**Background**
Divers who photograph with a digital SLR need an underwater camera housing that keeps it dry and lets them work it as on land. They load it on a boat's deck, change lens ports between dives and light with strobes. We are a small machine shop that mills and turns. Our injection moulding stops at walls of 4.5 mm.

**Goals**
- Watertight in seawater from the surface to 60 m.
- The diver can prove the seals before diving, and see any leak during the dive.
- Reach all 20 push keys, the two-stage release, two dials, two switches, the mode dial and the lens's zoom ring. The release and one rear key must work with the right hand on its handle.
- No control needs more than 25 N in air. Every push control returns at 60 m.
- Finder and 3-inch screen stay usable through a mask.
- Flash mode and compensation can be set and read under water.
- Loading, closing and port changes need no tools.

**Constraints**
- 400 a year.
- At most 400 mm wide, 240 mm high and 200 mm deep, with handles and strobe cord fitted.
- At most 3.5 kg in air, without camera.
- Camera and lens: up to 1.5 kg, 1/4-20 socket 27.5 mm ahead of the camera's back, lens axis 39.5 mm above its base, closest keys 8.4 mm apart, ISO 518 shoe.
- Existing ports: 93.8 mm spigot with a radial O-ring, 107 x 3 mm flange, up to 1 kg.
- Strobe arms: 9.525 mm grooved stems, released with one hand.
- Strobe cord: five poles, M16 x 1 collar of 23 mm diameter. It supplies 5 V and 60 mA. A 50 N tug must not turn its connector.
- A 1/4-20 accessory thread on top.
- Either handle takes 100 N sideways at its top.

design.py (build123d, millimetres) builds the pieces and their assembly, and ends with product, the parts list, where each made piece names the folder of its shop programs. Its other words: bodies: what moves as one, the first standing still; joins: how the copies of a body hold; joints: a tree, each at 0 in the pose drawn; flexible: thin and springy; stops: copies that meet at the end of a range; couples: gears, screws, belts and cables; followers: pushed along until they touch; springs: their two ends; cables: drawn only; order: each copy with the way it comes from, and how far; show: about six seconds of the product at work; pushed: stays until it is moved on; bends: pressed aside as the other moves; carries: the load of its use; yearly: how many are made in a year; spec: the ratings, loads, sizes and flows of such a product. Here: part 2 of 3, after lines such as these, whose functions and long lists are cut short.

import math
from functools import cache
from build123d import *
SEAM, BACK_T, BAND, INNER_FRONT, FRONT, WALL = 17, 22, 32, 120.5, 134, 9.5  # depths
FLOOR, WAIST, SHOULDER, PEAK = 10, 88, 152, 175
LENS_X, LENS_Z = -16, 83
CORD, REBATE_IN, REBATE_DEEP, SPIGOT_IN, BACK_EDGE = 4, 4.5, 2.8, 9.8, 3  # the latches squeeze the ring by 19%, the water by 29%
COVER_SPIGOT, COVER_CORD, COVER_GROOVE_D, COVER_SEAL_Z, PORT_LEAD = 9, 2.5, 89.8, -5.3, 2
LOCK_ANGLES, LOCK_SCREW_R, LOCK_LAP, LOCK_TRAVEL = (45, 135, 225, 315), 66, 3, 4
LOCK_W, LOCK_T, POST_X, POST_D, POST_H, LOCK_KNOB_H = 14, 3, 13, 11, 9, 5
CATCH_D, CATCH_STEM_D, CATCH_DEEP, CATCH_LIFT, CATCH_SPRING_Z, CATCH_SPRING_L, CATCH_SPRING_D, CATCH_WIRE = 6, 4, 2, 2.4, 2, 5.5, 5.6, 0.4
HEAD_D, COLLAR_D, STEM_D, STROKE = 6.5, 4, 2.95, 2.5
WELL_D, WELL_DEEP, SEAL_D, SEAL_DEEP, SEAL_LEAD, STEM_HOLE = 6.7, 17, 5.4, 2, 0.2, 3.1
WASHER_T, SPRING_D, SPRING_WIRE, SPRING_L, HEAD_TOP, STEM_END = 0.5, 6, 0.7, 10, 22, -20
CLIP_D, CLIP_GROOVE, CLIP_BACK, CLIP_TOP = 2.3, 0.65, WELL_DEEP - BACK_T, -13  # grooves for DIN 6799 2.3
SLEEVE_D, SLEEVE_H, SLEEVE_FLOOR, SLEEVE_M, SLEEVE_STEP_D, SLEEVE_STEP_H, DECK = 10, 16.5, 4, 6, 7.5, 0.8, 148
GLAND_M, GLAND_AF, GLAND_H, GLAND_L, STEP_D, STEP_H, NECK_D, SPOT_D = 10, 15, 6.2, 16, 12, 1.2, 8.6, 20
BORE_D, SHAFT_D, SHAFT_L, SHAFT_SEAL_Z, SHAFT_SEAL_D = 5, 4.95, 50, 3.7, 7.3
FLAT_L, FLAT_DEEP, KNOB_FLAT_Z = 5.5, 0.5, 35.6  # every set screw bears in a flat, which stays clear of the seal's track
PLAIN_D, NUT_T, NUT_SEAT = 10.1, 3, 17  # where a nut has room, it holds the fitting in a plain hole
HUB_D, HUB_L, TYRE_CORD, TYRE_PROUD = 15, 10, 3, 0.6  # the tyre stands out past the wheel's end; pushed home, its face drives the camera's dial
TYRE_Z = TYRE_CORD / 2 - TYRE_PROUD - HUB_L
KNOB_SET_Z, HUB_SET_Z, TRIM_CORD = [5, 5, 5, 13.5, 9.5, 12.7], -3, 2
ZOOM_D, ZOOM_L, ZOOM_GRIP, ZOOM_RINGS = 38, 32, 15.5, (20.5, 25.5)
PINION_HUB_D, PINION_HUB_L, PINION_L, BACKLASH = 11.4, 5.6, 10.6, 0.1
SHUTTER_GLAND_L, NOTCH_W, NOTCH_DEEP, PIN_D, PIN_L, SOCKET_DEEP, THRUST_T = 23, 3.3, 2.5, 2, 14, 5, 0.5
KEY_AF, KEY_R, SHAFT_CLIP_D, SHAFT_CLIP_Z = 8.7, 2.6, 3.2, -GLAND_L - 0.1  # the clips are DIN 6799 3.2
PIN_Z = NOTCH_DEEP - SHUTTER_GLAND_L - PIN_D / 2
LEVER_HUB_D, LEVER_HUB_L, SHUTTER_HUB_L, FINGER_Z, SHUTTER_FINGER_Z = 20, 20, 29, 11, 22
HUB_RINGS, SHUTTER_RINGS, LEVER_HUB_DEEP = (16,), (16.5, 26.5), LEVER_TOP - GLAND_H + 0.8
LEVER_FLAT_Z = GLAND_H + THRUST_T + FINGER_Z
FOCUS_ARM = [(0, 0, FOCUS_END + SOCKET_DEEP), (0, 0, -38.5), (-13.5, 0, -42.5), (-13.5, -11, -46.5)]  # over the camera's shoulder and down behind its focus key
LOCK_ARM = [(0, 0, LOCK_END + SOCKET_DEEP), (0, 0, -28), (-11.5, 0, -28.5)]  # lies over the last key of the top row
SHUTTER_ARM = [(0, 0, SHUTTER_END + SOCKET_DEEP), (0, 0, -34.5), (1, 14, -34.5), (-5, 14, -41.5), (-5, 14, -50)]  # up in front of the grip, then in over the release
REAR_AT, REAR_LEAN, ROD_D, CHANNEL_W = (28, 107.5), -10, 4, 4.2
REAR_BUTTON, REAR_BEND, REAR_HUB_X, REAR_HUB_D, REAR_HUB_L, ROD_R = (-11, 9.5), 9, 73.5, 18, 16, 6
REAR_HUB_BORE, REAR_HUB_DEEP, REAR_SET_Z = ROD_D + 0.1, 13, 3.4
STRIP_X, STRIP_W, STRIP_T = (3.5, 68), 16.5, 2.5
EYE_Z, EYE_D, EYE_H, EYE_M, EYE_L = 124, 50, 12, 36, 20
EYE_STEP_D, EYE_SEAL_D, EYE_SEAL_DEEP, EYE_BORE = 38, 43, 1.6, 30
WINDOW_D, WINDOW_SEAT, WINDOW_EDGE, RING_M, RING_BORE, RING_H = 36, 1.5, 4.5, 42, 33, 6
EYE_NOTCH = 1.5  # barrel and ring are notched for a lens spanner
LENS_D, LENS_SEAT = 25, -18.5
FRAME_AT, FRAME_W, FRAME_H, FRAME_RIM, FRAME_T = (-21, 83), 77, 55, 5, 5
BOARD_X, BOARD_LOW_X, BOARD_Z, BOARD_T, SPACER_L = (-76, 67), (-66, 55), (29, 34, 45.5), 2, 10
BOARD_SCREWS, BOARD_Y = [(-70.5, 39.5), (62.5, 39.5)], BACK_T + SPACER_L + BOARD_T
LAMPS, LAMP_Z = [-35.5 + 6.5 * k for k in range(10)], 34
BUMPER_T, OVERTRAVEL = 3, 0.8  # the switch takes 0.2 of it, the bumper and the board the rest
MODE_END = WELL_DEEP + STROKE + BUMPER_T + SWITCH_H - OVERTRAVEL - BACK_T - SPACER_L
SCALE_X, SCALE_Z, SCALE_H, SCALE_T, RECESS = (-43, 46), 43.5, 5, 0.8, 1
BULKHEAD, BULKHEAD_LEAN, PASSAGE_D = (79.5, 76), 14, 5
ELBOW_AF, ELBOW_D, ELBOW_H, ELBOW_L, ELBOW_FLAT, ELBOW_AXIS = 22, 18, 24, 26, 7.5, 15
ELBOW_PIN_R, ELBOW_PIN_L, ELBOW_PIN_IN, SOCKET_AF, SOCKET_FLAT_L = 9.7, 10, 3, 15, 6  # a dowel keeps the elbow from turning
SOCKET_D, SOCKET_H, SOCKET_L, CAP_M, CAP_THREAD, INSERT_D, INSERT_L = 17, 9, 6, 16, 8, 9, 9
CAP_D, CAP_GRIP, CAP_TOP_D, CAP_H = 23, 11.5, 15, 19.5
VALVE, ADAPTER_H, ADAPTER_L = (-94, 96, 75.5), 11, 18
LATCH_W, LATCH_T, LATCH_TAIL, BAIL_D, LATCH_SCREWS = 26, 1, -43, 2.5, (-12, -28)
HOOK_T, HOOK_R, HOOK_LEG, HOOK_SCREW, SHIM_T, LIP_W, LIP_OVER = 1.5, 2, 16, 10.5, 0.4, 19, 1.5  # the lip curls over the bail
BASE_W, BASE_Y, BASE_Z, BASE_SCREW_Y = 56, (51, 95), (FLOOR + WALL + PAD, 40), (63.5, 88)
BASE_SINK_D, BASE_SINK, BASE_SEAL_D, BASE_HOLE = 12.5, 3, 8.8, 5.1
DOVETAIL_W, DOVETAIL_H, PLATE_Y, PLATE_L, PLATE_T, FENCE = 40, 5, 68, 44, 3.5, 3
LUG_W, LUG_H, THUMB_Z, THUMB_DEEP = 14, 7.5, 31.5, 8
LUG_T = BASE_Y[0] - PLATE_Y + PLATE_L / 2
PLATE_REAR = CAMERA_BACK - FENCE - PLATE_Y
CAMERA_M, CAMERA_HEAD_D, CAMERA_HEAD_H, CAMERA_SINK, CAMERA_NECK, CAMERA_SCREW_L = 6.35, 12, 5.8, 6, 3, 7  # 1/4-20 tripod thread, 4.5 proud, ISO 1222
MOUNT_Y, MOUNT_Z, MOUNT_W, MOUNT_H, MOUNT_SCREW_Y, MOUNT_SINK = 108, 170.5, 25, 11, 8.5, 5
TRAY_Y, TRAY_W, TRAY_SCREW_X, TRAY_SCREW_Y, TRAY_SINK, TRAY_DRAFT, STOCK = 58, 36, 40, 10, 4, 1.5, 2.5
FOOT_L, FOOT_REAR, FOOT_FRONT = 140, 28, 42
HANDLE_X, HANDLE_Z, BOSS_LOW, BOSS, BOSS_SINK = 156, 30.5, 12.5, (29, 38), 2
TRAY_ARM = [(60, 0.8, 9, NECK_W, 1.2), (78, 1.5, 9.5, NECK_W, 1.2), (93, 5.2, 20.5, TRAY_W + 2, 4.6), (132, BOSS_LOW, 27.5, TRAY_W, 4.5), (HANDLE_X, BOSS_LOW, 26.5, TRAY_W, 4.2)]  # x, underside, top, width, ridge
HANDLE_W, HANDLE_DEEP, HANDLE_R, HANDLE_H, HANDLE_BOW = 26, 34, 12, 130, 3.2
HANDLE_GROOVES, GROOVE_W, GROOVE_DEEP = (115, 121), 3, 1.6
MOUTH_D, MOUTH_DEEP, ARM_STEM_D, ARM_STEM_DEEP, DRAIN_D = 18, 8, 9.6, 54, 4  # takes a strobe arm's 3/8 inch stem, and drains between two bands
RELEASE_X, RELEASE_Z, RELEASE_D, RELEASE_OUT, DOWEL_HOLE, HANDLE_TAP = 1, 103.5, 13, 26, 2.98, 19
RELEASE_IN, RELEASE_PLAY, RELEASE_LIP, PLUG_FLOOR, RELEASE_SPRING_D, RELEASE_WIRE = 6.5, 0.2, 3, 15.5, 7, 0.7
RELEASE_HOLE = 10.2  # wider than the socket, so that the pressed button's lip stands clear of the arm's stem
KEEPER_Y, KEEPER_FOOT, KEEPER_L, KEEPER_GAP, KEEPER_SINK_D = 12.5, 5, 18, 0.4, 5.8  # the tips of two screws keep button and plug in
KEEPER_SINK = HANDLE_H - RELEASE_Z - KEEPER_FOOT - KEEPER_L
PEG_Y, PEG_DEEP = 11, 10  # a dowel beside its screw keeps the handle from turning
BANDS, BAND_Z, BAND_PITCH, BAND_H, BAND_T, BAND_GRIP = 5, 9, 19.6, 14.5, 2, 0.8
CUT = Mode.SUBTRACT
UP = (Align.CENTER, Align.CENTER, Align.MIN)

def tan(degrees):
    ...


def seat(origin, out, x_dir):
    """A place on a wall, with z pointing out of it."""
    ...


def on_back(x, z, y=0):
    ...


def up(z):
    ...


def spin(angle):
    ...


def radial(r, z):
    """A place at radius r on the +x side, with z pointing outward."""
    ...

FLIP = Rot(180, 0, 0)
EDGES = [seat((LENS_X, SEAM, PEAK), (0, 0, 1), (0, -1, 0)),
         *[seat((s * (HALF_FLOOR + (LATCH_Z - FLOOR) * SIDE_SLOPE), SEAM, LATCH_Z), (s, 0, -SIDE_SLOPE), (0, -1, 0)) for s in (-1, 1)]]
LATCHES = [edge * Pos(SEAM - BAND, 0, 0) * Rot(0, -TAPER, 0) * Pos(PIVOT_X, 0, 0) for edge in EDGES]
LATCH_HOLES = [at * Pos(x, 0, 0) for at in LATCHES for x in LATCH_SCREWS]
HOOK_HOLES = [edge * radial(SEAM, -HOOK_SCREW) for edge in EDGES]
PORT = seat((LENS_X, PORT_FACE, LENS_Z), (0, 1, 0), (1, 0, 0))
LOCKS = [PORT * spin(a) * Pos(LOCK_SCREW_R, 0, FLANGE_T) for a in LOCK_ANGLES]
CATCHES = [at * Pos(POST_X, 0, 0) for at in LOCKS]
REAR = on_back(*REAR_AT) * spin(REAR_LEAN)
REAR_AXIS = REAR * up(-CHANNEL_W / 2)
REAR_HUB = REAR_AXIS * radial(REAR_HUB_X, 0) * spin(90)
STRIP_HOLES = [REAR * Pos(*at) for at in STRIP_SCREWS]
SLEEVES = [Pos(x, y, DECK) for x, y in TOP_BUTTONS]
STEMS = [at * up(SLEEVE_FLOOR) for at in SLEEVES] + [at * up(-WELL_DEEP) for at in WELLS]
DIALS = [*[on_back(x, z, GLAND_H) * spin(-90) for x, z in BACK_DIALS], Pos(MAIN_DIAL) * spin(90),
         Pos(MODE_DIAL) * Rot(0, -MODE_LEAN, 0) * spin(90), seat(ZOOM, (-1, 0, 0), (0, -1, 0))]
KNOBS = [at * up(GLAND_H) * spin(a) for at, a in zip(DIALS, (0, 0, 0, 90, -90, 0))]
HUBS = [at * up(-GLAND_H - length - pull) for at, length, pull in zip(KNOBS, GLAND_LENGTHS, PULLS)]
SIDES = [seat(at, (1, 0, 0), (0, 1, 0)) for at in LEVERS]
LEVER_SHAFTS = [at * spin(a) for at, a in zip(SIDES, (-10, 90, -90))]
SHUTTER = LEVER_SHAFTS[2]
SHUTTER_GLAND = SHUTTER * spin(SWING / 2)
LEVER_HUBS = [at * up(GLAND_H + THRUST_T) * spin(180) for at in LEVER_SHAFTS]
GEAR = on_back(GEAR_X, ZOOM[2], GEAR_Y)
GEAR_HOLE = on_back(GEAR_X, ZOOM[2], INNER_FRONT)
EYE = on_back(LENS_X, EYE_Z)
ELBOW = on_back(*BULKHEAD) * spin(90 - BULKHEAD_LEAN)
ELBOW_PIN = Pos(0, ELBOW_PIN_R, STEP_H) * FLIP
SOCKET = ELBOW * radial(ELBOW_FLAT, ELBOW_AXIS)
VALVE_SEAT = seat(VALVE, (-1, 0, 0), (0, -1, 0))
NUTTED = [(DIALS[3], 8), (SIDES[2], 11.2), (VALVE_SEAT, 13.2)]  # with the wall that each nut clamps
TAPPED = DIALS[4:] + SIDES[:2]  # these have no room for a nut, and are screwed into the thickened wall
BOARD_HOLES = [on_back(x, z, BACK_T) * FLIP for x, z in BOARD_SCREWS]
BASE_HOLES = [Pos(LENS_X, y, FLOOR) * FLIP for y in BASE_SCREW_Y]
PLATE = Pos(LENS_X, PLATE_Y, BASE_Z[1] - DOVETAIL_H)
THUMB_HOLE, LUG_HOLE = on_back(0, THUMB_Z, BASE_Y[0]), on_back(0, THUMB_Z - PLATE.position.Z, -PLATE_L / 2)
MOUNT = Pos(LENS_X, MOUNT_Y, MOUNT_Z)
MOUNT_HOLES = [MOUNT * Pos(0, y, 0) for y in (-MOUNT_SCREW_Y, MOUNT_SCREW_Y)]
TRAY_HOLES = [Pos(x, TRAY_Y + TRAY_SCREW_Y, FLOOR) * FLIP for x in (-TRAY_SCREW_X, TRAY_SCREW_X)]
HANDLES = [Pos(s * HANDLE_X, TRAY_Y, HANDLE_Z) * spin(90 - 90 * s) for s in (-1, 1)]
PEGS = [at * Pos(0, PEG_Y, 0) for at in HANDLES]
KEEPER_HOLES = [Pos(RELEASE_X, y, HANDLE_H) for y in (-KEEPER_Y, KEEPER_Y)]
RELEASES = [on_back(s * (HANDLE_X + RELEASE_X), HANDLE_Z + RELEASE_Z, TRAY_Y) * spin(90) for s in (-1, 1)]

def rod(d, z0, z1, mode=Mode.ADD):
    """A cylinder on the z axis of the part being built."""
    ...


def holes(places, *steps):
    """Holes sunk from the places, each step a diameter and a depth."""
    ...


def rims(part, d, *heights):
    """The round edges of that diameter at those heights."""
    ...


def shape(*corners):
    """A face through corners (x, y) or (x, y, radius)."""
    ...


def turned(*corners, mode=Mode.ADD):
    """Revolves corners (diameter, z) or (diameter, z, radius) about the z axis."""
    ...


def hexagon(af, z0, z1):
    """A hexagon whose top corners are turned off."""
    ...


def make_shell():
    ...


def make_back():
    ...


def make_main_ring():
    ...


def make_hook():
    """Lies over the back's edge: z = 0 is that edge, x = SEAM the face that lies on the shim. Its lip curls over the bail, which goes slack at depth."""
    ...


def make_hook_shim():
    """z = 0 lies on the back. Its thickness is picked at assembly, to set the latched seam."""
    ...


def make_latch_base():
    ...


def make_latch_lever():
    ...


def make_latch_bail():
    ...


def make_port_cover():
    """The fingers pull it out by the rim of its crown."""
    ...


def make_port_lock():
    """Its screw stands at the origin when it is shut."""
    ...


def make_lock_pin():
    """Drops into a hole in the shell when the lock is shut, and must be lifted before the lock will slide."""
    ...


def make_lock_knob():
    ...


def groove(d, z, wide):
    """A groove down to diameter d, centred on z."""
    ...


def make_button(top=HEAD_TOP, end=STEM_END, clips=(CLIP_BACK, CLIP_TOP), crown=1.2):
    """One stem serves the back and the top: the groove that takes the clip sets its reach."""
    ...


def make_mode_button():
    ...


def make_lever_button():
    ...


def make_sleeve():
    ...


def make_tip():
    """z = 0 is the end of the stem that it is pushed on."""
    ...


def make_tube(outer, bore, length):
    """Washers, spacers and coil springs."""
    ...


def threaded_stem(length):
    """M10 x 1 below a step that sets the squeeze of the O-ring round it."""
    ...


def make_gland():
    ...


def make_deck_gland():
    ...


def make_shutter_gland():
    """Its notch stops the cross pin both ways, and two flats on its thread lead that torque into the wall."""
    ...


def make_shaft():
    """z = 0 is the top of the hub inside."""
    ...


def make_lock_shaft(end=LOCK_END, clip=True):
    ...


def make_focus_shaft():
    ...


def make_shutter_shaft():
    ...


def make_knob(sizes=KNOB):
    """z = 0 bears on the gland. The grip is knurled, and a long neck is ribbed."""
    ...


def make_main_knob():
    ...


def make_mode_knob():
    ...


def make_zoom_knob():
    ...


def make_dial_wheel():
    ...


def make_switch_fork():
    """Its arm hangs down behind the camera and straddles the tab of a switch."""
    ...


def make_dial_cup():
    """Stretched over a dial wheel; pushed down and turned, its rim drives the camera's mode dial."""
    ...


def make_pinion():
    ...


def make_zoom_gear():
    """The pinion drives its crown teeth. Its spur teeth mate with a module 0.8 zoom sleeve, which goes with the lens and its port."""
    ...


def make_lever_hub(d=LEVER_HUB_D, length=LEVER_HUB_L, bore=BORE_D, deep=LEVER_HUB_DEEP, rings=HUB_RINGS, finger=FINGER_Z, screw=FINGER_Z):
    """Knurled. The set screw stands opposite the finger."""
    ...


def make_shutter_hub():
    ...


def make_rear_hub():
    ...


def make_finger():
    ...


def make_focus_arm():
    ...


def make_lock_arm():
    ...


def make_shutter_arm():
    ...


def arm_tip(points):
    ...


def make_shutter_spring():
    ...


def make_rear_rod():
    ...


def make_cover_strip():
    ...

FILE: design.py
# ---------------------------------------------------------------- eyepiece, display, bulkhead, valve

def make_eyepiece():
    with BuildPart() as barrel:
        turned((0, -EYE_L), (EYE_M, -EYE_L), (EYE_M, 0.1 - EYE_SEAL_DEEP), (EYE_STEP_D, 0.1 - EYE_SEAL_DEEP), (EYE_STEP_D, 0),
               (EYE_D, 0), (EYE_D, EYE_H - 3), (EYE_D - 3.5, EYE_H), (0, EYE_H))
        chamfer(rims(barrel, EYE_M, -EYE_L), 1)
        groove(EYE_M - 2, -EYE_SEAL_DEEP - 1.15, 2.5)
        for d, z in ((RING_M, EYE_H - RING_H), (WINDOW_D + 2.4, EYE_H - RING_H - 2), (WINDOW_D + 0.1, WINDOW_SEAT),
                     (EYE_BORE, LENS_SEAT + 4), (LENS_D + 0.1, LENS_SEAT), (LENS_D - 3, -EYE_L)):
            rod(d, z, EYE_H, CUT)
        rod(RING_M + 0.4, EYE_H - RING_H, EYE_H - RING_H + 2, CUT)
        with Locations(up(EYE_H - EYE_NOTCH)):
            Box(EYE_D, EYE_NOTCH, EYE_NOTCH, align=UP, mode=CUT)
    return barrel.part


def make_lens_ring():
    with BuildPart() as ring:
        turned((RING_BORE, 0), (RING_M, 0), (RING_M, RING_H), (RING_BORE + 2, RING_H), (RING_BORE, RING_H - 3))
        chamfer(rims(ring, RING_M, 0), 0.7)
        with Locations(up(RING_H - EYE_NOTCH)):
            Box(RING_M + 2, EYE_NOTCH, EYE_NOTCH, align=UP, mode=CUT)
    return ring.part


def make_window_lens():
    """Flat toward the water."""
    with BuildPart() as lens:
        with BuildSketch(Plane.XZ):
            with BuildLine():
                Polyline((0, -2), (0, WINDOW_EDGE), (WINDOW_D / 2, WINDOW_EDGE), (WINDOW_D / 2, 0), (EYE_BORE / 2 - 0.2, 0))
                TangentArc((0, -2), (EYE_BORE / 2 - 0.2, 0), tangent=(1, 0))
            make_face()
        revolve(axis=Axis.Z)
    return lens.part


def make_field_lens():
    with BuildPart() as lens:
        rod(LENS_D, 0, 4)
        with Locations(up(53)):
            Sphere(51.5, rotation=(90, 0, 0), mode=CUT)
    return lens.part


def make_screen_frame():
    with BuildPart() as frame:
        with BuildSketch():
            RectangleRounded(FRAME_W, FRAME_H, 0.5)
            RectangleRounded(FRAME_W - 2 * FRAME_RIM, FRAME_H - 2 * FRAME_RIM, 0.5, mode=CUT)
        extrude(amount=FRAME_T)
    return frame.part


def make_board():
    (x0, x1), (x2, x3), (z0, z1, z2) = BOARD_X, BOARD_LOW_X, BOARD_Z
    with BuildPart() as board:
        extrude(shape((x0, z2), (x0, z1), (x2, z1, 1), (x2, z0), (x3, z0), (x3, z1, 1), (x1, z1), (x1, z2)), BOARD_T, (0, 0, 1))
        holes([Pos(x, z, BOARD_T) for x, z in BOARD_SCREWS], (3.2, BOARD_T))
    return board.part


def make_scale():
    """A tick stands over each red lamp."""
    with BuildPart() as strip:
        with Locations((sum(SCALE_X) / 2, 0)):
            Box(SCALE_X[1] - SCALE_X[0], SCALE_H, SCALE_T, align=UP)
        with Locations(*[(x, -0.5, SCALE_T - 0.3) for x in LAMPS[2:]]):
            Box(0.2, 3, 0.3, align=UP, mode=CUT)
    return strip.part


def elbow_head():
    r = ELBOW_D / 2
    return shape((ELBOW_FLAT, -r, 2), (ELBOW_FLAT, r, 2), (-r, r, r - 0.1), (-r, -r, r - 0.1))


def make_elbow():
    with BuildPart() as elbow:
        with BuildSketch(Plane.XY.offset(STEP_H)):
            RegularPolygon(ELBOW_AF / 2, 6, major_radius=False, rotation=30)
        extrude(amount=GLAND_H - STEP_H)
        extrude(up(GLAND_H) * elbow_head(), ELBOW_H - GLAND_H)
        threaded_stem(ELBOW_L)
        rod(PASSAGE_D, -ELBOW_L, ELBOW_AXIS, CUT)
        holes([radial(ELBOW_FLAT, ELBOW_AXIS)], (GLAND_M, 10))
        holes([ELBOW_PIN], (DOWEL_HOLE, ELBOW_PIN_IN + 0.5))
    return elbow.part


def make_socket():
    top = SOCKET_H + CAP_THREAD
    with BuildPart() as socket:
        threaded_stem(SOCKET_L)
        rod(SOCKET_D, STEP_H, SOCKET_H)
        rod(CAP_M, SOCKET_H, top)
        chamfer(rims(socket, CAP_M, top), 0.6)
        groove(CAP_M - 1.4, SOCKET_H + 0.8, 1.6)
        rod(STEP_D, top, top + STEP_H)
        with Locations(*[(0, s * (SOCKET_AF / 2 + 1), SOCKET_H - SOCKET_FLAT_L) for s in (-1, 1)]):  # spanner flats
            Box(SOCKET_D, 2, SOCKET_FLAT_L + 0.5, align=UP, mode=CUT)
        holes([up(top + STEP_H)], (INSERT_D + 0.1, INSERT_L + 3), (PASSAGE_D, top + STEP_H + SOCKET_L))
    return socket.part


def make_contact_insert():
    with BuildPart() as insert:
        rod(INSERT_D, 0, INSERT_L)
        holes([spin(72 * k) * Pos(2.6, 0, INSERT_L) for k in range(5)], (1.1, 6))
    return insert.part


def make_grommet():
    with BuildPart() as grommet:
        turned((3, -1), (8, -1), (8, 0), (PASSAGE_D + 0.4, 0), (PASSAGE_D + 0.4, 6), (3, 6))
    return grommet.part


def make_socket_cap():
    deep = CAP_THREAD + STEP_H - 0.5
    with BuildPart() as cap:
        rod(CAP_D, 0, CAP_GRIP)
        chamfer(rims(cap, CAP_D, 0, CAP_GRIP), 0.6)
        rod(CAP_TOP_D, CAP_GRIP, CAP_H)
        rod(CAP_TOP_D + 1.5, CAP_H - 1.2, CAP_H)
        rod(CAP_M, 0, deep, CUT)
        rod(CAP_M + 0.4, deep - 2, deep, CUT)
    return cap.part


def make_valve_adapter():
    with BuildPart() as adapter:
        add(hexagon(GLAND_AF, STEP_H, ADAPTER_H))
        threaded_stem(ADAPTER_L)
        holes([up(ADAPTER_H)], (GLAND_M, 8.5), (4, ADAPTER_H + ADAPTER_L))
    return adapter.part


def make_coupling():
    """Quick coupling with a shut-off valve; the pump's hose takes the plug's place."""
    with BuildPart() as coupling:
        threaded_stem(5.5)
        add(hexagon(14, STEP_H, 8))
        rod(13, 8, 15.5)
        add([make_valve_plug(), make_bead_chain()], mode=CUT)
        with Locations(spin(-25) * radial(4.5, 11.5)):
            Cylinder(3.8, 5.5, align=UP)
    return coupling.part


def make_valve_plug():
    with BuildPart() as plug:
        turned((0, 6), (8, 6), (8, 15.5), (10, 15.5), (10, 17), (14.5, 17, 0.8), (14.5, 21.5, 1.5), (6, 21.5), (6, 23.5, 1), (0, 23.5))
        groove(6.5, 11.5, 1.5)
    return plug.part


def make_bead_chain():
    """A ring on the plug's neck at one end; the last bead is set into the coupling."""
    path = Spline((0, 6, 16.2), (0, 9.2, 15), (0, 9.8, 10), (0, 12, 3), (0, 15, -2), (0, 11.5, -6), (0, 9.4, -1), (0, 8.2, 3.2), (0, 5.3, 4))
    beads = [path @ (k / 20) for k in range(21)]
    with BuildPart() as chain:
        add(up(15.8) * make_tube(13, 10.2, 0.8))
        with Locations(*beads[1:]):
            Sphere(1.05)
        for a, b in zip(beads, beads[1:]):
            with Locations(Plane(a, z_dir=b - a)):
                Cylinder(0.3, (b - a).length, align=UP)
    return chain.part


# ---------------------------------------------------------------- camera mount, top mount

def dovetail(play=0):
    low, high = DOVETAIL_W / 2 - play, DOVETAIL_W / 2 - play - DOVETAIL_H * tan(30)
    return Plane.XZ * shape((-low, 0), (low, 0), (high, DOVETAIL_H), (-high, DOVETAIL_H))

def make_camera_base():
    (y0, y1), (z0, z1) = BASE_Y, BASE_Z
    with BuildPart() as base:
        with Locations((0, (y0 + y1) / 2, z0)):
            Box(BASE_W, y1 - y0, z1 - z0, align=UP)
        extrude(up(z1 - DOVETAIL_H) * dovetail(), y1, both=True, mode=CUT)
        holes([Pos(0, y, z1) for y in BASE_SCREW_Y], (5, z1 - z0))
        holes([THUMB_HOLE], (3, THUMB_DEEP))
    return base.part


def make_camera_plate():
    """Slides in from the rear until its lug meets the base; the thumb screw draws it tight there."""
    top = DOVETAIL_H + PLATE_T
    with BuildPart() as plate:
        extrude(dovetail(0.1), PLATE_L / 2, both=True)
        with Locations((0, (PLATE_REAR + PLATE_L / 2) / 2, DOVETAIL_H)):
            Box(BASE_W, PLATE_L / 2 - PLATE_REAR, PLATE_T, align=UP)
        with Locations((0, PLATE_REAR + FENCE / 2, top)):  # keeps the camera from turning
            Box(BASE_W, FENCE, FENCE, align=UP)
        with Locations((0, (LUG_T - PLATE_L) / 2, -LUG_H)):
            Box(LUG_W, LUG_T, LUG_H, align=UP)
        holes([LUG_HOLE], (3.4, LUG_T))
        holes([FLIP], (CAMERA_HEAD_D + 1, CAMERA_SINK), (CAMERA_M, top))
    return plate.part

def make_camera_screw():
    """Screwed through the plate's thread, it is captive, and turns freely on its neck."""
    with BuildPart() as screw:
        rod(CAMERA_HEAD_D, -CAMERA_HEAD_H, 0)
        rod(CAMERA_M, 0, CAMERA_SCREW_L)
        chamfer(rims(screw, CAMERA_M, CAMERA_SCREW_L), 0.8)
        groove(4.7, CAMERA_NECK / 2, CAMERA_NECK)
        with Locations(up(-CAMERA_HEAD_H)):  # coin slot
            Box(CAMERA_HEAD_D, 2, 2, align=UP, mode=CUT)
    return screw.part


def make_shoe_plug():
    """Its foot fits an ISO 518 hot shoe."""
    with BuildPart() as plug:
        Box(18, 16, 2, align=UP)
        Box(12, 16, 3.5, align=UP)
        with Locations(up(3.5)):
            Box(20, 20, 7, align=UP)
        fillet(plug.edges().group_by(Axis.Z)[-1], 2)
    return plug.part


def make_top_mount():
    with BuildPart() as mount:
        with BuildSketch():
            RectangleRounded(MOUNT_W, MOUNT_W, 2)
        extrude(amount=MOUNT_H)
        holes([up(MOUNT_H)], (CAMERA_M, MOUNT_H))
        holes([Pos(0, y, MOUNT_H) for y in (-MOUNT_SCREW_Y, MOUNT_SCREW_Y)], (6, MOUNT_SINK), (3.4, MOUNT_H))
    return mount.part


def make_prong_adapter():
    """Action-camera fork: three prongs of 3 mm, 3.2 apart."""
    with BuildPart() as adapter:
        turned((0, -6), (CAMERA_M, -6), (CAMERA_M, 6.5), (17, 6.5), (17, 9), (25.5, 9), (25.5, 12, 1), (0, 12))
        extrude(Plane.YZ * shape((-7.5, 12), (7.5, 12), (7.5, 34.5, 7.4), (-7.5, 34.5, 7.4)), 7.7, both=True)
        with Locations((-3.1, 0, 18), (3.1, 0, 18)):
            Box(3.2, 20, 20, align=UP, mode=CUT)
        with Locations(radial(7.7, 27)):
            Cone(6, 5.3, 3, align=UP)
        holes([radial(7.7, 27)], (5.2, 20))
        add(radial(10.7, 27) * make_dome_nut(), mode=CUT)
    return adapter.part


def make_lock_wheel():
    with BuildPart() as wheel:
        turned((CAMERA_M, 0), (16, 0), (16, 2), (28, 2, 0.5), (28, 6.5, 0.5), (CAMERA_M, 6.5))
    return wheel.part


def make_dome_nut():
    with BuildPart() as nut:
        turned((0, -2.5), (9, -2.5), (9, -0.8), (7, -0.8), (7, 6, 3.3), (0, 6))
    return nut.part


# ---------------------------------------------------------------- tray and handles

def drafted(face, rear, front):
    """A side view drawn both ways from the parting plane, with draft and rounded edges."""
    with BuildPart() as body:
        extrude(Plane.XZ * face, rear, (0, -1, 0), taper=TRAY_DRAFT)
        extrude(Plane.XZ * face, front, (0, 1, 0), taper=TRAY_DRAFT)
    return body.part


@cache
def make_tray_casting():
    with BuildPart() as half:
        loft([Plane.YZ.offset(x) * shape((0, low), (w / 2, low + w / 90, 2), (w / 2, top - ridge, 2), (0, top), (-w / 2, top - ridge, 2), (-w / 2, low + w / 90, 2))
              for x, low, top, w, ridge in TRAY_ARM], ruled=True)
        with BuildPart() as boss:
            with BuildSketch(Plane.XY.offset(BOSS_LOW - 1)):
                with Locations((HANDLE_X, 0)):
                    Ellipse(BOSS[0] / 2, BOSS[1] / 2)
            extrude(amount=30)
            add(drafted(shape((0, BOSS_LOW - 0.3), (200, BOSS_LOW - 0.3), (200, HANDLE_Z + STOCK), (0, HANDLE_Z + STOCK)), 25, 25), mode=Mode.INTERSECT)
    with BuildPart() as tray:
        extrude(up(-5) * shape(*[(s * FOOT_L / 2, y, 8) for s, y in ((-1, -FOOT_REAR), (1, -FOOT_REAR), (1, FOOT_FRONT), (-1, FOOT_FRONT))]), 20)
        add(drafted(shape(*[(s * (FOOT_L / 2 - 0.1), z, 4) for s, z in ((-1, -STOCK), (1, -STOCK), (1, FLOOR + STOCK), (-1, FLOOR + STOCK))]), FOOT_REAR, FOOT_FRONT), mode=Mode.INTERSECT)
        add([half.part, half.part.mirror(Plane.YZ)])
    return tray.part


def make_tray():
    with BuildPart() as tray:
        add(make_tray_casting())
        with Locations(up(-5), up(HANDLE_Z)):
            Box(400, 100, 5, align=UP, mode=CUT)
        with Locations(up(FLOOR)):
            Box(FOOT_L + 4, 100, 5, align=UP, mode=CUT)
        holes([Pos(x, TRAY_SCREW_Y, 0) * FLIP for x in (-TRAY_SCREW_X, TRAY_SCREW_X)], (11, TRAY_SINK), (5.8, FLOOR))
        holes([Pos(x, 0, BOSS_LOW - 1) * FLIP for x in (-HANDLE_X, HANDLE_X)], (12, BOSS_SINK + 1), (6.6, HANDLE_Z))
        holes([Pos(0, -TRAY_Y, 0) * at for at in PEGS], (3.1, PEG_DEEP + 1))
    return tray.part


def handle_line():
    return Edge.make_three_point_arc((0, 0, -5), (HANDLE_BOW, 0, HANDLE_H / 2), (0, 0, HANDLE_H + 5))


def along_handle(z):
    line, t = handle_line(), (z + 5) / (HANDLE_H + 10)
    return seat(line @ t, line % t, (line % t).rotate(Axis.Y, 90))


def drain():
    """On the side toward the housing, level with the socket's floor."""
    return along_handle(BAND_Z + (BANDS - 1.5) * BAND_PITCH) * spin(180) * radial(HANDLE_W / 2, 0)


def make_handle():
    top = up(HANDLE_H) * Pos(RELEASE_X, 0, 0)
    with BuildPart() as handle:
        with BuildSketch(Plane(along_handle(-5))):
            RectangleRounded(HANDLE_W, HANDLE_DEEP, HANDLE_R)
        sweep(path=handle_line())
        Box(60, 60, HANDLE_H, align=UP, mode=Mode.INTERSECT)
        for z in HANDLE_GROOVES:
            with Locations((along_handle(z).position.X, 0, z)):
                with Locations(*[(i * (HANDLE_W / 2 + 15 - GROOVE_DEEP), k * (HANDLE_DEEP / 2 + 15 - GROOVE_DEEP)) for i, k in ((1, 0), (-1, 0), (0, 1), (0, -1))]):
                    Box(30, 30, GROOVE_W, mode=CUT)
        holes([top], (MOUTH_D, MOUTH_DEEP), (ARM_STEM_D, ARM_STEM_DEEP))
        holes([drain()], (DRAIN_D, HANDLE_W / 2 - 2))
        holes(KEEPER_HOLES, (KEEPER_SINK_D, KEEPER_SINK), (3.2, KEEPER_SINK + KEEPER_L / 2), (3, HANDLE_H - RELEASE_Z))
        holes([on_back(RELEASE_X, RELEASE_Z, -HANDLE_DEEP)], (RELEASE_D, 2 * HANDLE_DEEP))
        holes([FLIP], (6, HANDLE_TAP))
        holes([Pos(0, PEG_Y, 0) * FLIP], (DOWEL_HOLE, PEG_DEEP + 1))
    return handle.part


def make_grip_band():
    with BuildPart() as band:
        with BuildSketch():
            RectangleRounded(HANDLE_W + 2 * BAND_T, HANDLE_DEEP + 2 * BAND_T, HANDLE_R + BAND_T)
        extrude(amount=BAND_H / 2, both=True)
        fillet(band.edges().filter_by(Plane.XY), 1.2)
        with BuildSketch():
            RectangleRounded(HANDLE_W - 2 * BAND_GRIP, HANDLE_DEEP - 2 * BAND_GRIP, HANDLE_R - BAND_GRIP)
        extrude(amount=BAND_H, both=True, mode=CUT)
    return band.part


def release_slot():
    with BuildSketch(Plane(radial(KEEPER_FOOT - KEEPER_GAP, KEEPER_Y + STROKE / 2))) as slot:
        SlotOverall(3 + STROKE, 3.2)
    return slot.sketch.face()


def make_release_button():
    """Pressed, its hole lines up with the handle's socket; let go, a lip in the hole drops into the groove of the arm's stem."""
    with BuildPart() as button:
        turned((0, -RELEASE_IN), (RELEASE_D - RELEASE_PLAY, -RELEASE_IN), (RELEASE_D - RELEASE_PLAY, RELEASE_OUT, 1.5), (0, RELEASE_OUT))
        holes([radial(RELEASE_D, STROKE)], (RELEASE_HOLE, 2 * RELEASE_D))
        holes([spin(a) * radial(RELEASE_D / 2, 0) for a in (0, 180)], (ARM_STEM_D, (RELEASE_D - RELEASE_LIP) / 2))
        extrude(release_slot(), 3, (1, 0, 0), mode=CUT)
    return button.part


def make_release_plug():
    with BuildPart() as plug:
        turned((0, HANDLE_DEEP / 2 + 0.5), (RELEASE_D - RELEASE_PLAY, HANDLE_DEEP / 2 + 0.5, 1), (RELEASE_D - RELEASE_PLAY, RELEASE_IN + STROKE), (0, RELEASE_IN + STROKE))
        groove(2 * (KEEPER_FOOT - KEEPER_GAP), KEEPER_Y + 0.1, 3.2)
        rod(RELEASE_SPRING_D + 0.3, 0, PLUG_FLOOR, CUT)
    return plug.part


# ---------------------------------------------------------------- standard parts

def make_o_ring(bore, cord):
    with BuildPart() as ring:
        Torus((bore + cord) / 2, cord / 2)
    return ring.part


def make_screw(d, length, head, high, kind="pan"):
    """Pan heads have a cross recess, the others a hexagon socket."""
    with BuildPart() as screw:
        turned((0, -length), (d, -length), (d, 0), (head, 0), (head, high, high * (0.1 if kind == "cap" else 0.6)), (0, high))
        chamfer(rims(screw, d, -length), 0.12 * d)
        with BuildSketch(Plane.XY.offset(high)):
            if kind == "pan":
                Rectangle(d, d / 4)
                Rectangle(d / 4, d)
            else:
                RegularPolygon(d * (0.4 if kind == "cap" else 0.32), 6, major_radius=False)
        extrude(amount=-0.6 * high, mode=CUT)
    return screw.part


def make_set_screw(d, length):
    with BuildPart() as screw:
        rod(d, -length, 0)
        chamfer(rims(screw, d, -length), 0.12 * d)
        with BuildSketch():
            RegularPolygon(d / 4, 6, major_radius=False)
        extrude(amount=-d / 2, mode=CUT)
    return screw.part


def make_thumb_screw():
    with BuildPart() as screw:
        turned((0, -10), (2.3, -10), (3, -9.65), (3, 0), (6, 0), (6, 5), (12, 5), (12, 7.5), (0, 7.5))
    return screw.part


def make_pin(d, length):
    with BuildPart() as pin:
        rod(d, 0, length)
        chamfer(rims(pin, d, 0, length), d / 10)
    return pin.part


def make_e_clip(d=CLIP_D, outer=6):
    gap = d / 2 - 0.2
    with BuildPart() as clip:
        add(make_tube(outer, d, 0.6))
        extrude(shape((0, -gap), (1, -gap), (outer / 2, -gap - 0.65), (outer / 2, gap + 0.65), (1, gap), (0, gap)), 0.6, mode=CUT)
    return clip.part


def make_panel_nut():
    with BuildPart() as nut:
        add(hexagon(14, 0, NUT_T))
        rod(GLAND_M, 0, NUT_T, CUT)
    return nut.part


def placed(piece, places, local=Location()):
    return [at * local * piece for at in places]


FACE_SEALS = [*DIALS, *SIDES, VALVE_SEAT, VALVE_SEAT * up(ADAPTER_H), ELBOW, SOCKET, SOCKET * up(SOCKET_H + CAP_THREAD)]
CLIPS = [at * up(z - 0.6) * spin(45) for at, z in zip(STEMS, [CLIP_TOP] * 5 + [CLIP_BACK] * 15)]
ARM_TIPS = [at * arm_tip(arm) for at, arm in zip(SIDES, (FOCUS_ARM, LOCK_ARM, SHUTTER_ARM))]
SET_SCREWS = [*[at * radial(SHAFT_D / 2 - FLAT_DEEP + 4, z) for at, z in zip(KNOBS + HUBS[:5] + LEVER_SHAFTS, KNOB_SET_Z + [HUB_SET_Z] * 5 + [LEVER_FLAT_Z] * 3)],
              REAR_HUB * spin(180) * radial(ROD_D / 2 - FLAT_DEEP + 4, REAR_SET_Z)]
FINGERS = [LEVER_HUBS[0] * radial(LEVER_HUB_D / 2, FINGER_Z), LEVER_HUBS[2] * radial(LEVER_HUB_D / 2, SHUTTER_FINGER_Z), REAR_HUB * radial(REAR_HUB_D / 2, REAR_HUB_L / 2)]
NUTS = [at * up(-wall) * FLIP for at, wall in [*NUTTED, (ELBOW, BACK_T)]]
THUMB = PLATE * LUG_HOLE
SHOE_PLUG = Pos(LENS_X, 62, 101)

if __name__ == "__main__":
    assembly = Compound(children=[
        make_shell(),  # Shell-1
        make_back(),  # Back-1
        on_back(0, 0, SEAM + REBATE_DEEP / 2) * make_main_ring(),  # Main ring-1
        *placed(make_hook_shim(), HOOK_HOLES),  # Hook shim
        *placed(make_hook(), EDGES, Pos(SHIM_T, 0, 0)),  # Hook
        *placed(make_screw(3, 8, 5.6, 2.4), HOOK_HOLES, up(SHIM_T + HOOK_T)),  # Hook screw
        *placed(make_latch_base(), LATCHES),  # Latch base
        *placed(make_latch_lever(), LATCHES),  # Latch lever
        *placed(make_latch_bail(), LATCHES),  # Latch bail
        *placed(make_screw(3, 8, 5.6, 2.4), LATCH_HOLES, up(LATCH_T)),  # Latch screw
        PORT * make_port_cover(),  # Port cover-1
        PORT * up(COVER_SEAL_Z) * make_o_ring(89, COVER_CORD),  # Port ring-1
        *placed(make_port_lock(), LOCKS),  # Port lock
        *placed(make_lock_pin(), CATCHES),  # Lock pin
        *placed(make_tube(CATCH_SPRING_D, CATCH_SPRING_D - 2 * CATCH_WIRE, CATCH_SPRING_L), CATCHES, up(CATCH_SPRING_Z)),  # Lock spring
        *placed(make_lock_knob(), CATCHES, up(POST_H)),  # Lock knob
        *placed(make_tube(9, 4.3, 0.5), LOCKS, up(LOCK_T)),  # Wave washer
        *placed(make_screw(4, 12, 8, 3.1), LOCKS, up(LOCK_T + 0.5)),  # Lock screw
        *placed(make_sleeve(), SLEEVES),  # Sleeve
        *placed(make_o_ring(SLEEVE_STEP_D, 1), SLEEVES, up(SLEEVE_STEP_H / 2)),  # Sleeve seal
        *placed(make_button(), STEMS[:17]),  # Button
        *placed(make_mode_button(), STEMS[17:19]),  # Mode button
        *placed(make_pin(3, BUMPER_T), STEMS[17:19], up(MODE_END - BUMPER_T)),  # Bumper
        STEMS[19] * make_lever_button(),  # Lever button-1
        *placed(make_tube(SPRING_D, SPRING_D - 2 * SPRING_WIRE, SPRING_L), STEMS, up(WASHER_T)),  # Button spring
        *placed(make_tube(6.35, 3.2, WASHER_T), STEMS),  # Button washer

        *placed(make_o_ring(3, 1.5), STEMS, up(-SEAL_DEEP / 2)),  # Button seal
        *placed(make_e_clip(), CLIPS),  # E-clip
        *placed(make_tip(), [at * up(STEM_END) for at in STEMS[:17] + STEMS[19:]] + ARM_TIPS),  # Tip
        *placed(make_gland(), DIALS[:3] + TAPPED),  # Gland
        DIALS[3] * make_deck_gland(),  # Deck gland-1
        SHUTTER_GLAND * make_shutter_gland(),  # Shutter gland-1
        *placed(make_panel_nut(), NUTS),  # Panel nut
        *placed(make_o_ring(STEP_D, 1.5), FACE_SEALS, up(STEP_H / 2)),  # Face seal
        *placed(make_o_ring(4.5, 1.5), DIALS + SIDES, up(SHAFT_SEAL_Z)),  # Shaft seal
        *placed(make_shaft(), HUBS),  # Shaft
        *placed(make_knob(), KNOBS[:3]),  # Knob
        KNOBS[3] * make_main_knob(),  # Main knob-1
        KNOBS[4] * make_mode_knob(),  # Mode knob-1
        KNOBS[5] * make_zoom_knob(),  # Zoom knob-1
        *placed(make_o_ring(ZOOM_D - 2 * TRIM_CORD, TRIM_CORD), [KNOBS[5] * up(z) for z in ZOOM_RINGS]),  # Zoom grip ring

        *placed(make_switch_fork(), HUBS[:2]),  # Switch fork
        *placed(make_dial_wheel(), HUBS[2:5]),  # Dial wheel
        *placed(make_o_ring(11, TYRE_CORD), HUBS[2:4], up(TYRE_Z)),  # Tyre
        HUBS[4] * make_dial_cup(),  # Dial cup-1
        *placed(make_set_screw(4, 4), SET_SCREWS),  # Set screw
        HUBS[5] * make_pinion(),  # Pinion-1
        HUBS[5] * radial(SHAFT_D / 2 - FLAT_DEEP + 3, -PINION_HUB_L / 2) * make_set_screw(3, 3),  # Pinion screw-1
        GEAR * make_zoom_gear(),  # Zoom gear-1
        *placed(make_tube(6, 3.2, SPACER_L), [GEAR_HOLE, *BOARD_HOLES]),  # Spacer
        GEAR_HOLE * up(SPACER_L) * make_tube(7, 3.2, 0.5),  # Gear washer-1
        GEAR_HOLE * up(SPACER_L + 0.5) * make_screw(3, 18, 5.6, 2.4),  # Gear screw-1
        LEVER_SHAFTS[0] * make_focus_shaft(),  # Focus shaft-1
        LEVER_SHAFTS[1] * make_lock_shaft(),  # Lock shaft-1
        SHUTTER * make_shutter_shaft(),  # Shutter shaft-1
        SHUTTER * radial(-PIN_L / 2, PIN_Z) * make_pin(PIN_D, PIN_L),  # Cross pin-1
        *placed(make_e_clip(SHAFT_CLIP_D, 7), SIDES[:2], up(SHAFT_CLIP_Z - 0.6)),  # Shaft clip
        *placed(make_tube(10, 5.1, THRUST_T), SIDES, up(GLAND_H)),  # Thrust washer
        SIDES[0] * make_focus_arm(),  # Focus arm-1
        SIDES[1] * make_lock_arm(),  # Lock arm-1
        SIDES[2] * make_shutter_arm(),  # Shutter arm-1
        SIDES[2] * make_shutter_spring(),  # Shutter spring-1
        *placed(make_lever_hub(), LEVER_HUBS[:2]),  # Lever hub
        LEVER_HUBS[2] * make_shutter_hub(),  # Shutter hub-1
        *placed(make_o_ring(LEVER_HUB_D - 2 * TRIM_CORD, TRIM_CORD), [at * up(z) for at, rings in zip(LEVER_HUBS, (HUB_RINGS, HUB_RINGS, SHUTTER_RINGS)) for z in rings]),  # Hub grip ring
        *placed(make_finger(), FINGERS),  # Finger
        REAR_AXIS * make_rear_rod(),  # Rear rod-1
        REAR_HUB * make_rear_hub(),  # Rear hub-1
        REAR * make_cover_strip(),  # Cover strip-1
        *placed(make_screw(2, 8, 4, 1.6), STRIP_HOLES, up(STRIP_T)),  # Strip screw
        EYE * make_eyepiece(),  # Eyepiece-1
        EYE * up(-EYE_SEAL_DEEP / 2) * make_o_ring(EYE_STEP_D, 2),  # Eyepiece seal-1
        EYE * up(WINDOW_SEAT) * make_window_lens(),  # Window lens-1
        EYE * up(EYE_H - RING_H - 1) * make_o_ring(WINDOW_D - 0.5, 1.5),  # Lens seal-1
        EYE * up(EYE_H - RING_H) * make_lens_ring(),  # Lens ring-1
        EYE * up(LENS_SEAT) * make_field_lens(),  # Field lens-1
        on_back(*FRAME_AT, BACK_T + FRAME_T) * make_screen_frame(),  # Screen frame-1
        on_back(0, SCALE_Z, BACK_T - RECESS + SCALE_T) * make_scale(),  # Scale-1
        on_back(0, 0, BOARD_Y) * make_board(),  # Flash board-1
        *placed(make_screw(3, 18, 5.6, 2.4), BOARD_HOLES, up(SPACER_L + BOARD_T)),  # Board screw
        SHOE_PLUG * make_shoe_plug(),  # Hot-shoe plug-1
        ELBOW * make_elbow(),  # Elbow-1
        ELBOW * ELBOW_PIN * up(-ELBOW_PIN_IN) * make_pin(3, ELBOW_PIN_L),  # Elbow pin-1
        ELBOW * up(-ELBOW_L) * make_grommet(),  # Grommet-1
        SOCKET * make_socket(),  # Socket-1
        SOCKET * up(SOCKET_H + CAP_THREAD + STEP_H - INSERT_L - 3) * make_contact_insert(),  # Contact insert-1
        SOCKET * up(SOCKET_H + 0.5) * make_socket_cap(),  # Socket cap-1
        VALVE_SEAT * make_valve_adapter(),  # Valve adapter-1
        VALVE_SEAT * up(ADAPTER_H) * make_coupling(),  # Coupling-1
        VALVE_SEAT * up(ADAPTER_H) * make_valve_plug(),  # Valve plug-1
        VALVE_SEAT * up(ADAPTER_H) * make_bead_chain(),  # Bead chain-1
        Pos(LENS_X, 0, 0) * make_camera_base(),  # Camera base-1
        *placed(make_screw(5, 20, 11.8, 2.75, "button"), BASE_HOLES, up(-BASE_SINK)),  # Base screw
        *placed(make_o_ring(5, 1.5), BASE_HOLES, up(-BASE_SINK - STEP_H / 2)),  # Base seal
        PLATE * make_camera_plate(),  # Camera plate-1
        PLATE * up(CAMERA_SINK) * make_camera_screw(),  # Camera screw-1
        THUMB * make_thumb_screw(),  # Thumb screw-1
        MOUNT * make_top_mount(),  # Top mount-1
        *placed(make_screw(3, 12, 5.5, 3, "cap"), MOUNT_HOLES, up(MOUNT_H - MOUNT_SINK)),  # Mount screw
        MOUNT * up(MOUNT_H) * make_prong_adapter(),  # Prong adapter-1
        MOUNT * up(MOUNT_H) * make_lock_wheel(),  # Lock wheel-1
        MOUNT * up(MOUNT_H) * radial(10.7, 27) * make_dome_nut(),  # Dome nut-1
        Pos(0, TRAY_Y, 0) * make_tray(),  # Tray-1
        *placed(make_screw(5, 16, 9.5, 2.75, "button"), TRAY_HOLES, up(FLOOR - TRAY_SINK)),  # Tray screw
        *placed(make_handle(), HANDLES),  # Handle
        *placed(make_screw(6, 30, 10.5, 3.3, "button"), HANDLES, FLIP * up(HANDLE_Z - BOSS_LOW - BOSS_SINK)),  # Handle screw
        *placed(make_grip_band(), [at * along_handle(BAND_Z + k * BAND_PITCH) for at in HANDLES for k in range(BANDS)]),  # Grip band
        *placed(make_release_button(), RELEASES),  # Release button
        *placed(make_release_plug(), RELEASES, FLIP),  # Release plug
        *placed(make_tube(RELEASE_SPRING_D, RELEASE_SPRING_D - 2 * RELEASE_WIRE, PLUG_FLOOR - RELEASE_IN), RELEASES, up(-PLUG_FLOOR)),  # Release spring
        *placed(make_screw(3, KEEPER_L, 5.5, 3, "cap"), [at * hole for at in HANDLES for hole in KEEPER_HOLES], up(-KEEPER_SINK)),  # Release screw
        *placed(make_pin(3, 20), PEGS, up(PEG_DEEP - 20)),  # Dowel
    ])


def n(name, *numbers):
    """The names of some copies of a piece."""
    return [f"{name}-{k}" for group in numbers for k in (group if isinstance(group, range) else [group])]


def point(at, *local):
    return list((at * Pos(*local)).position) if local else list(at.position)


def way(at, x=0, y=0, z=1):
    return list((at * Pos(x, y, z)).position - at.position)


def put(copies, at=Location(), travel=60):
    """Brought in along the place's z axis; from inside the wall if the travel is negative."""
    return {"put": copies, "from": way(at, z=math.copysign(1, travel)), "travel": abs(travel)}


def reach_in(copies, at, travel):
    """Brought in through the shell's open rear, then along the place's z axis."""
    return {"put": copies, "path": [way(at, z=travel), [0, -150, 0]]}


def thread(male, d, pitch, at, z0, z1):
    return {"male": male, "d": d, "pitch": pitch, "from": point(at, 0, 0, z0), "to": point(at, 0, 0, z1)}


def stem(length):
    return thread(True, GLAND_M, 1, HERE, -1.6, -length)


def made(folder, material, finish, *threads):
    return {"folder": folder, "material": material, "finish": finish, **({"threads": list(threads)} if threads else {})}


def bought(name, material="stainless steel 316", finish="stainless steel", **more):
    return {"bought": name, "material": material, "finish": finish, **more}


def o_ring(size, colour="black"):
    return bought(f"ORING {size}", "rubber NBR", f"{colour} rubber")


def joint(name, kind, on, at, travel=None, **more):
    return {"name": name, "type": kind, "on": on, "moves": name, "at": point(at), "axis": way(at), **({"range": travel} if travel else {}), **more}


def stop(name, at, *between):
    return {"joint": name, "at": at, "between": list(between)}


HERE = Location()
STEEL, BRASS, ALLOY, BLACK = "stainless steel 316", "brass C360", "aluminium 6061-T6", "black anodised"
LATCH = "toggle latch 70 x 26 with safety catch, wire bail, stainless steel, 500 N"
VALVE_UNIT = "quick coupling M10x1 with shut-off valve and chained plug, 10 bar"
ADAPTER_UNIT = "action camera adapter 1/4-20 with lock wheel and dome nut"
BUTTONS = n("Button", range(1, 18)) + n("Mode button", 1, 2) + n("Lever button", 1)
BUTTON_TIPS = [n("Tip", k) for k in range(1, 18)] + [["Bumper-1"], ["Bumper-2"], ["Tip-18"]]
BUTTON_WALLS = n("Sleeve", range(1, 6)) + 15 * ["Back-1"]
DIAL_NAMES = ["power", "live view", "rear dial", "main dial", "mode dial", "zoom"]
DIAL_KNOBS = n("Knob", 1, 2, 3) + ["Main knob-1", "Mode knob-1", "Zoom knob-1"]
DIAL_GLANDS = n("Gland", 1, 2, 3) + ["Deck gland-1"] + n("Gland", 4, 5)
DIAL_HUBS = n("Switch fork", 1, 2) + n("Dial wheel", 1, 2, 3) + ["Pinion-1"]
DIAL_SCREWS = n("Set screw", range(7, 12)) + ["Pinion screw-1"]
DIAL_RUBBERS = [[], [], ["Tyre-1"], ["Tyre-2"], ["Dial cup-1"], n("Zoom grip ring", 1, 2)]
LEVER_NAMES = ["focus", "panel light", "shutter"]
LEVER_GLANDS = ["Gland-6", "Gland-7", "Shutter gland-1"]
LEVER_INSIDE = [[f"{name} shaft-1", f"{name} arm-1", f"Tip-{k}"] for k, name in enumerate(("Focus", "Lock", "Shutter"), 19)]
LEVER_OUTSIDE = [["Lever hub-1", "Set screw-12", "Hub grip ring-1", "Finger-1"], ["Lever hub-2", "Set screw-13", "Hub grip ring-2"], ["Shutter hub-1", "Set screw-14", *n("Hub grip ring", 3, 4), "Finger-2"]]
LEVER_KEEPERS = ["Shaft clip-1", "Shaft clip-2", "Cross pin-1"]
LEVER_TURNS = [[-48.5, 151], [-39.5, 214.5]]  # turned back to the roof, the arms let the camera pass; turned on, they meet its keys within 8 degrees, or the roof again if there is no camera
LEVER_ENDS = [["Focus arm-1", "Tip-19"], ["Tip-20", "Tip-20"]]
ON_BACK = range(6, 21)
REAR_SWING, THUMB_OUT = 14, 360 * 20
EASED, SLACK, UNLATCHED = [{f"{name} {k}": angle for name, angle in zip(("latch", "bail"), angles) for k in (1, 2, 3)} for angles in ((55, 45), (110, 99), (110, 140))]
UNLOCKED = {**{f"catch {k}": CATCH_LIFT for k in range(1, 5)}, **{f"lock {k}": LOCK_TRAVEL for k in range(1, 5)}}
OPENED = {**UNLATCHED, "back": 100}


def button_steps(numbers, at):
    pick = lambda names: [names[k - 1] for k in numbers]
    return [*[put(n(name, numbers), at) for name in ("Button seal", "Button washer", "Button spring")], put(pick(BUTTONS), at),
            {"put": n("E-clip", numbers), "path": [way(CLIPS[numbers[0] - 1], -4.4, 0, 0), way(at, z=-20), [0, -150 * (at is HERE), 0]][:2 + (at is HERE)]},
            (reach_in if at is HERE else put)(sum(pick(BUTTON_TIPS), []), at, -20)]


def gland_steps(gland, k, at):
    nuts = [reach_in(n("Panel nut", i), at, -14) for i, (place, wall) in enumerate(NUTTED, 1) if place is at]
    return [put(n("Face seal", k), at), put([gland], at), *nuts, put(n("Shaft seal", k), at)]


def dial_steps(i):
    inward = put if i < 3 else reach_in
    hub = {"put": [DIAL_HUBS[i]], "from": [0, -1, 0], "travel": 150} if i == 5 else inward([DIAL_HUBS[i]], DIALS[i], -15)
    shaft = put(n("Shaft", i + 1), DIALS[i], 70)
    return [*gland_steps(DIAL_GLANDS[i], i + 1, DIALS[i]), *([hub, shaft] if i == 5 else [shaft, hub]),
            inward([DIAL_SCREWS[i]], HUBS[i] * radial(0, 0), 10), put([DIAL_KNOBS[i]], DIALS[i]), put(n("Set screw", i + 1), KNOBS[i] * radial(0, 0), 20),
            *([put(DIAL_RUBBERS[i], DIALS[i])] if i == 5 else [inward(DIAL_RUBBERS[i], DIALS[i], -18)] if i > 1 else [])]

def lever_steps(i):
    shaft, arm, tip = LEVER_INSIDE[i]
    hub, screw, *rest = LEVER_OUTSIDE[i]
    sprung = i == 2
    return [*gland_steps(LEVER_GLANDS[i], i + 7, SIDES[i]), *[reach_in(["Shutter spring-1"], SIDES[i], -25)] * sprung, put(n("Thrust washer", i + 1), SIDES[i]),
            {"group": LEVER_NAMES[i], "steps": [{"put": [shaft]}, put([arm], SIDES[i], -20), put([LEVER_KEEPERS[i]], (SHUTTER if sprung else SIDES[i]) * radial(0, 0), -20), put([tip], ARM_TIPS[i], -15)]},
            reach_in(["@" + LEVER_NAMES[i]], SIDES[i], -52), put([hub], SIDES[i]), put([screw], SET_SCREWS[i + 11], 10),
            *[put([c], SIDES[i] if "ring" in c else LEVER_HUBS[i] * radial(0, 0), 20) for c in rest]]


def lock_steps(k):
    return [{"group": f"port lock {k}", "steps": [{"put": n("Port lock", k)}, put(n("Lock spring", k), PORT, -20), put(n("Lock pin", k), PORT, -20), put(n("Lock knob", k), PORT)]},
            put([f"@port lock {k}"], PORT), put(n("Wave washer", k), PORT), put(n("Lock screw", k), PORT)]


def handle_steps(k):
    at = RELEASES[k - 1]
    return [{"group": f"handle {k}", "steps": [
        {"put": n("Handle", k)}, put(n("Grip band", range(BANDS * k - 4, BANDS * k + 1)), HERE, -110), put(n("Release plug", k), at, -20), put(n("Release spring", k), at),
        put(n("Release button", k), at), put(n("Release screw", 2 * k - 1, 2 * k)), put(n("Dowel", k), HERE, -20)]}, put([f"@handle {k}"], HERE, 200), put(n("Handle screw", k), HERE, -40)]


BACK_STEPS = [
    {"put": ["Back-1"]}, *dial_steps(0), *dial_steps(1), *dial_steps(2), *button_steps(ON_BACK, EYE),
    put(["Rear rod-1"], EYE), put(["Cover strip-1"], EYE), put(n("Strip screw", range(1, 5)), EYE), put(["Rear hub-1"], REAR_HUB), put(["Set screw-15"], SET_SCREWS[14], 10), put(["Finger-3"], FINGERS[2]),
    *[put([f"{name}-1"], EYE) for name in ("Eyepiece seal", "Eyepiece", "Field lens", "Window lens", "Lens seal", "Lens ring")],
    put(["Face seal-12"], EYE), {"group": "elbow", "steps": [{"put": ["Elbow-1"]}, put(["Elbow pin-1"], EYE, -30)]}, put(["@elbow"], EYE), put(["Panel nut-4"], EYE, -20), put(["Grommet-1"], EYE, -20),
    *[put([c], SOCKET) for c in ("Face seal-13", "Socket-1", "Contact insert-1", "Face seal-14", "Socket cap-1")],
    put(n("Hook shim", 1, 2, 3), EYE), put(n("Hook", 1, 2, 3), EYE), put(n("Hook screw", 1, 2, 3), EYE),
    *[put(copies, EYE, -100) for copies in (["Screen frame-1", "Scale-1", "Main ring-1", *n("Spacer", 2, 3)], ["Flash board-1"], n("Board screw", 1, 2), ["Hot-shoe plug-1"])]]

product = {
    "name": "Underwater housing for a digital SLR",
    "yearly": 400,

    "pieces": {
        "Shell": made("shell", "PC", "clear", *[thread(False, GLAND_M, 1, at, 0, -13) for at in TAPPED], *[thread(False, SLEEVE_M, 0.75, at, 0, -7) for at in SLEEVES]),
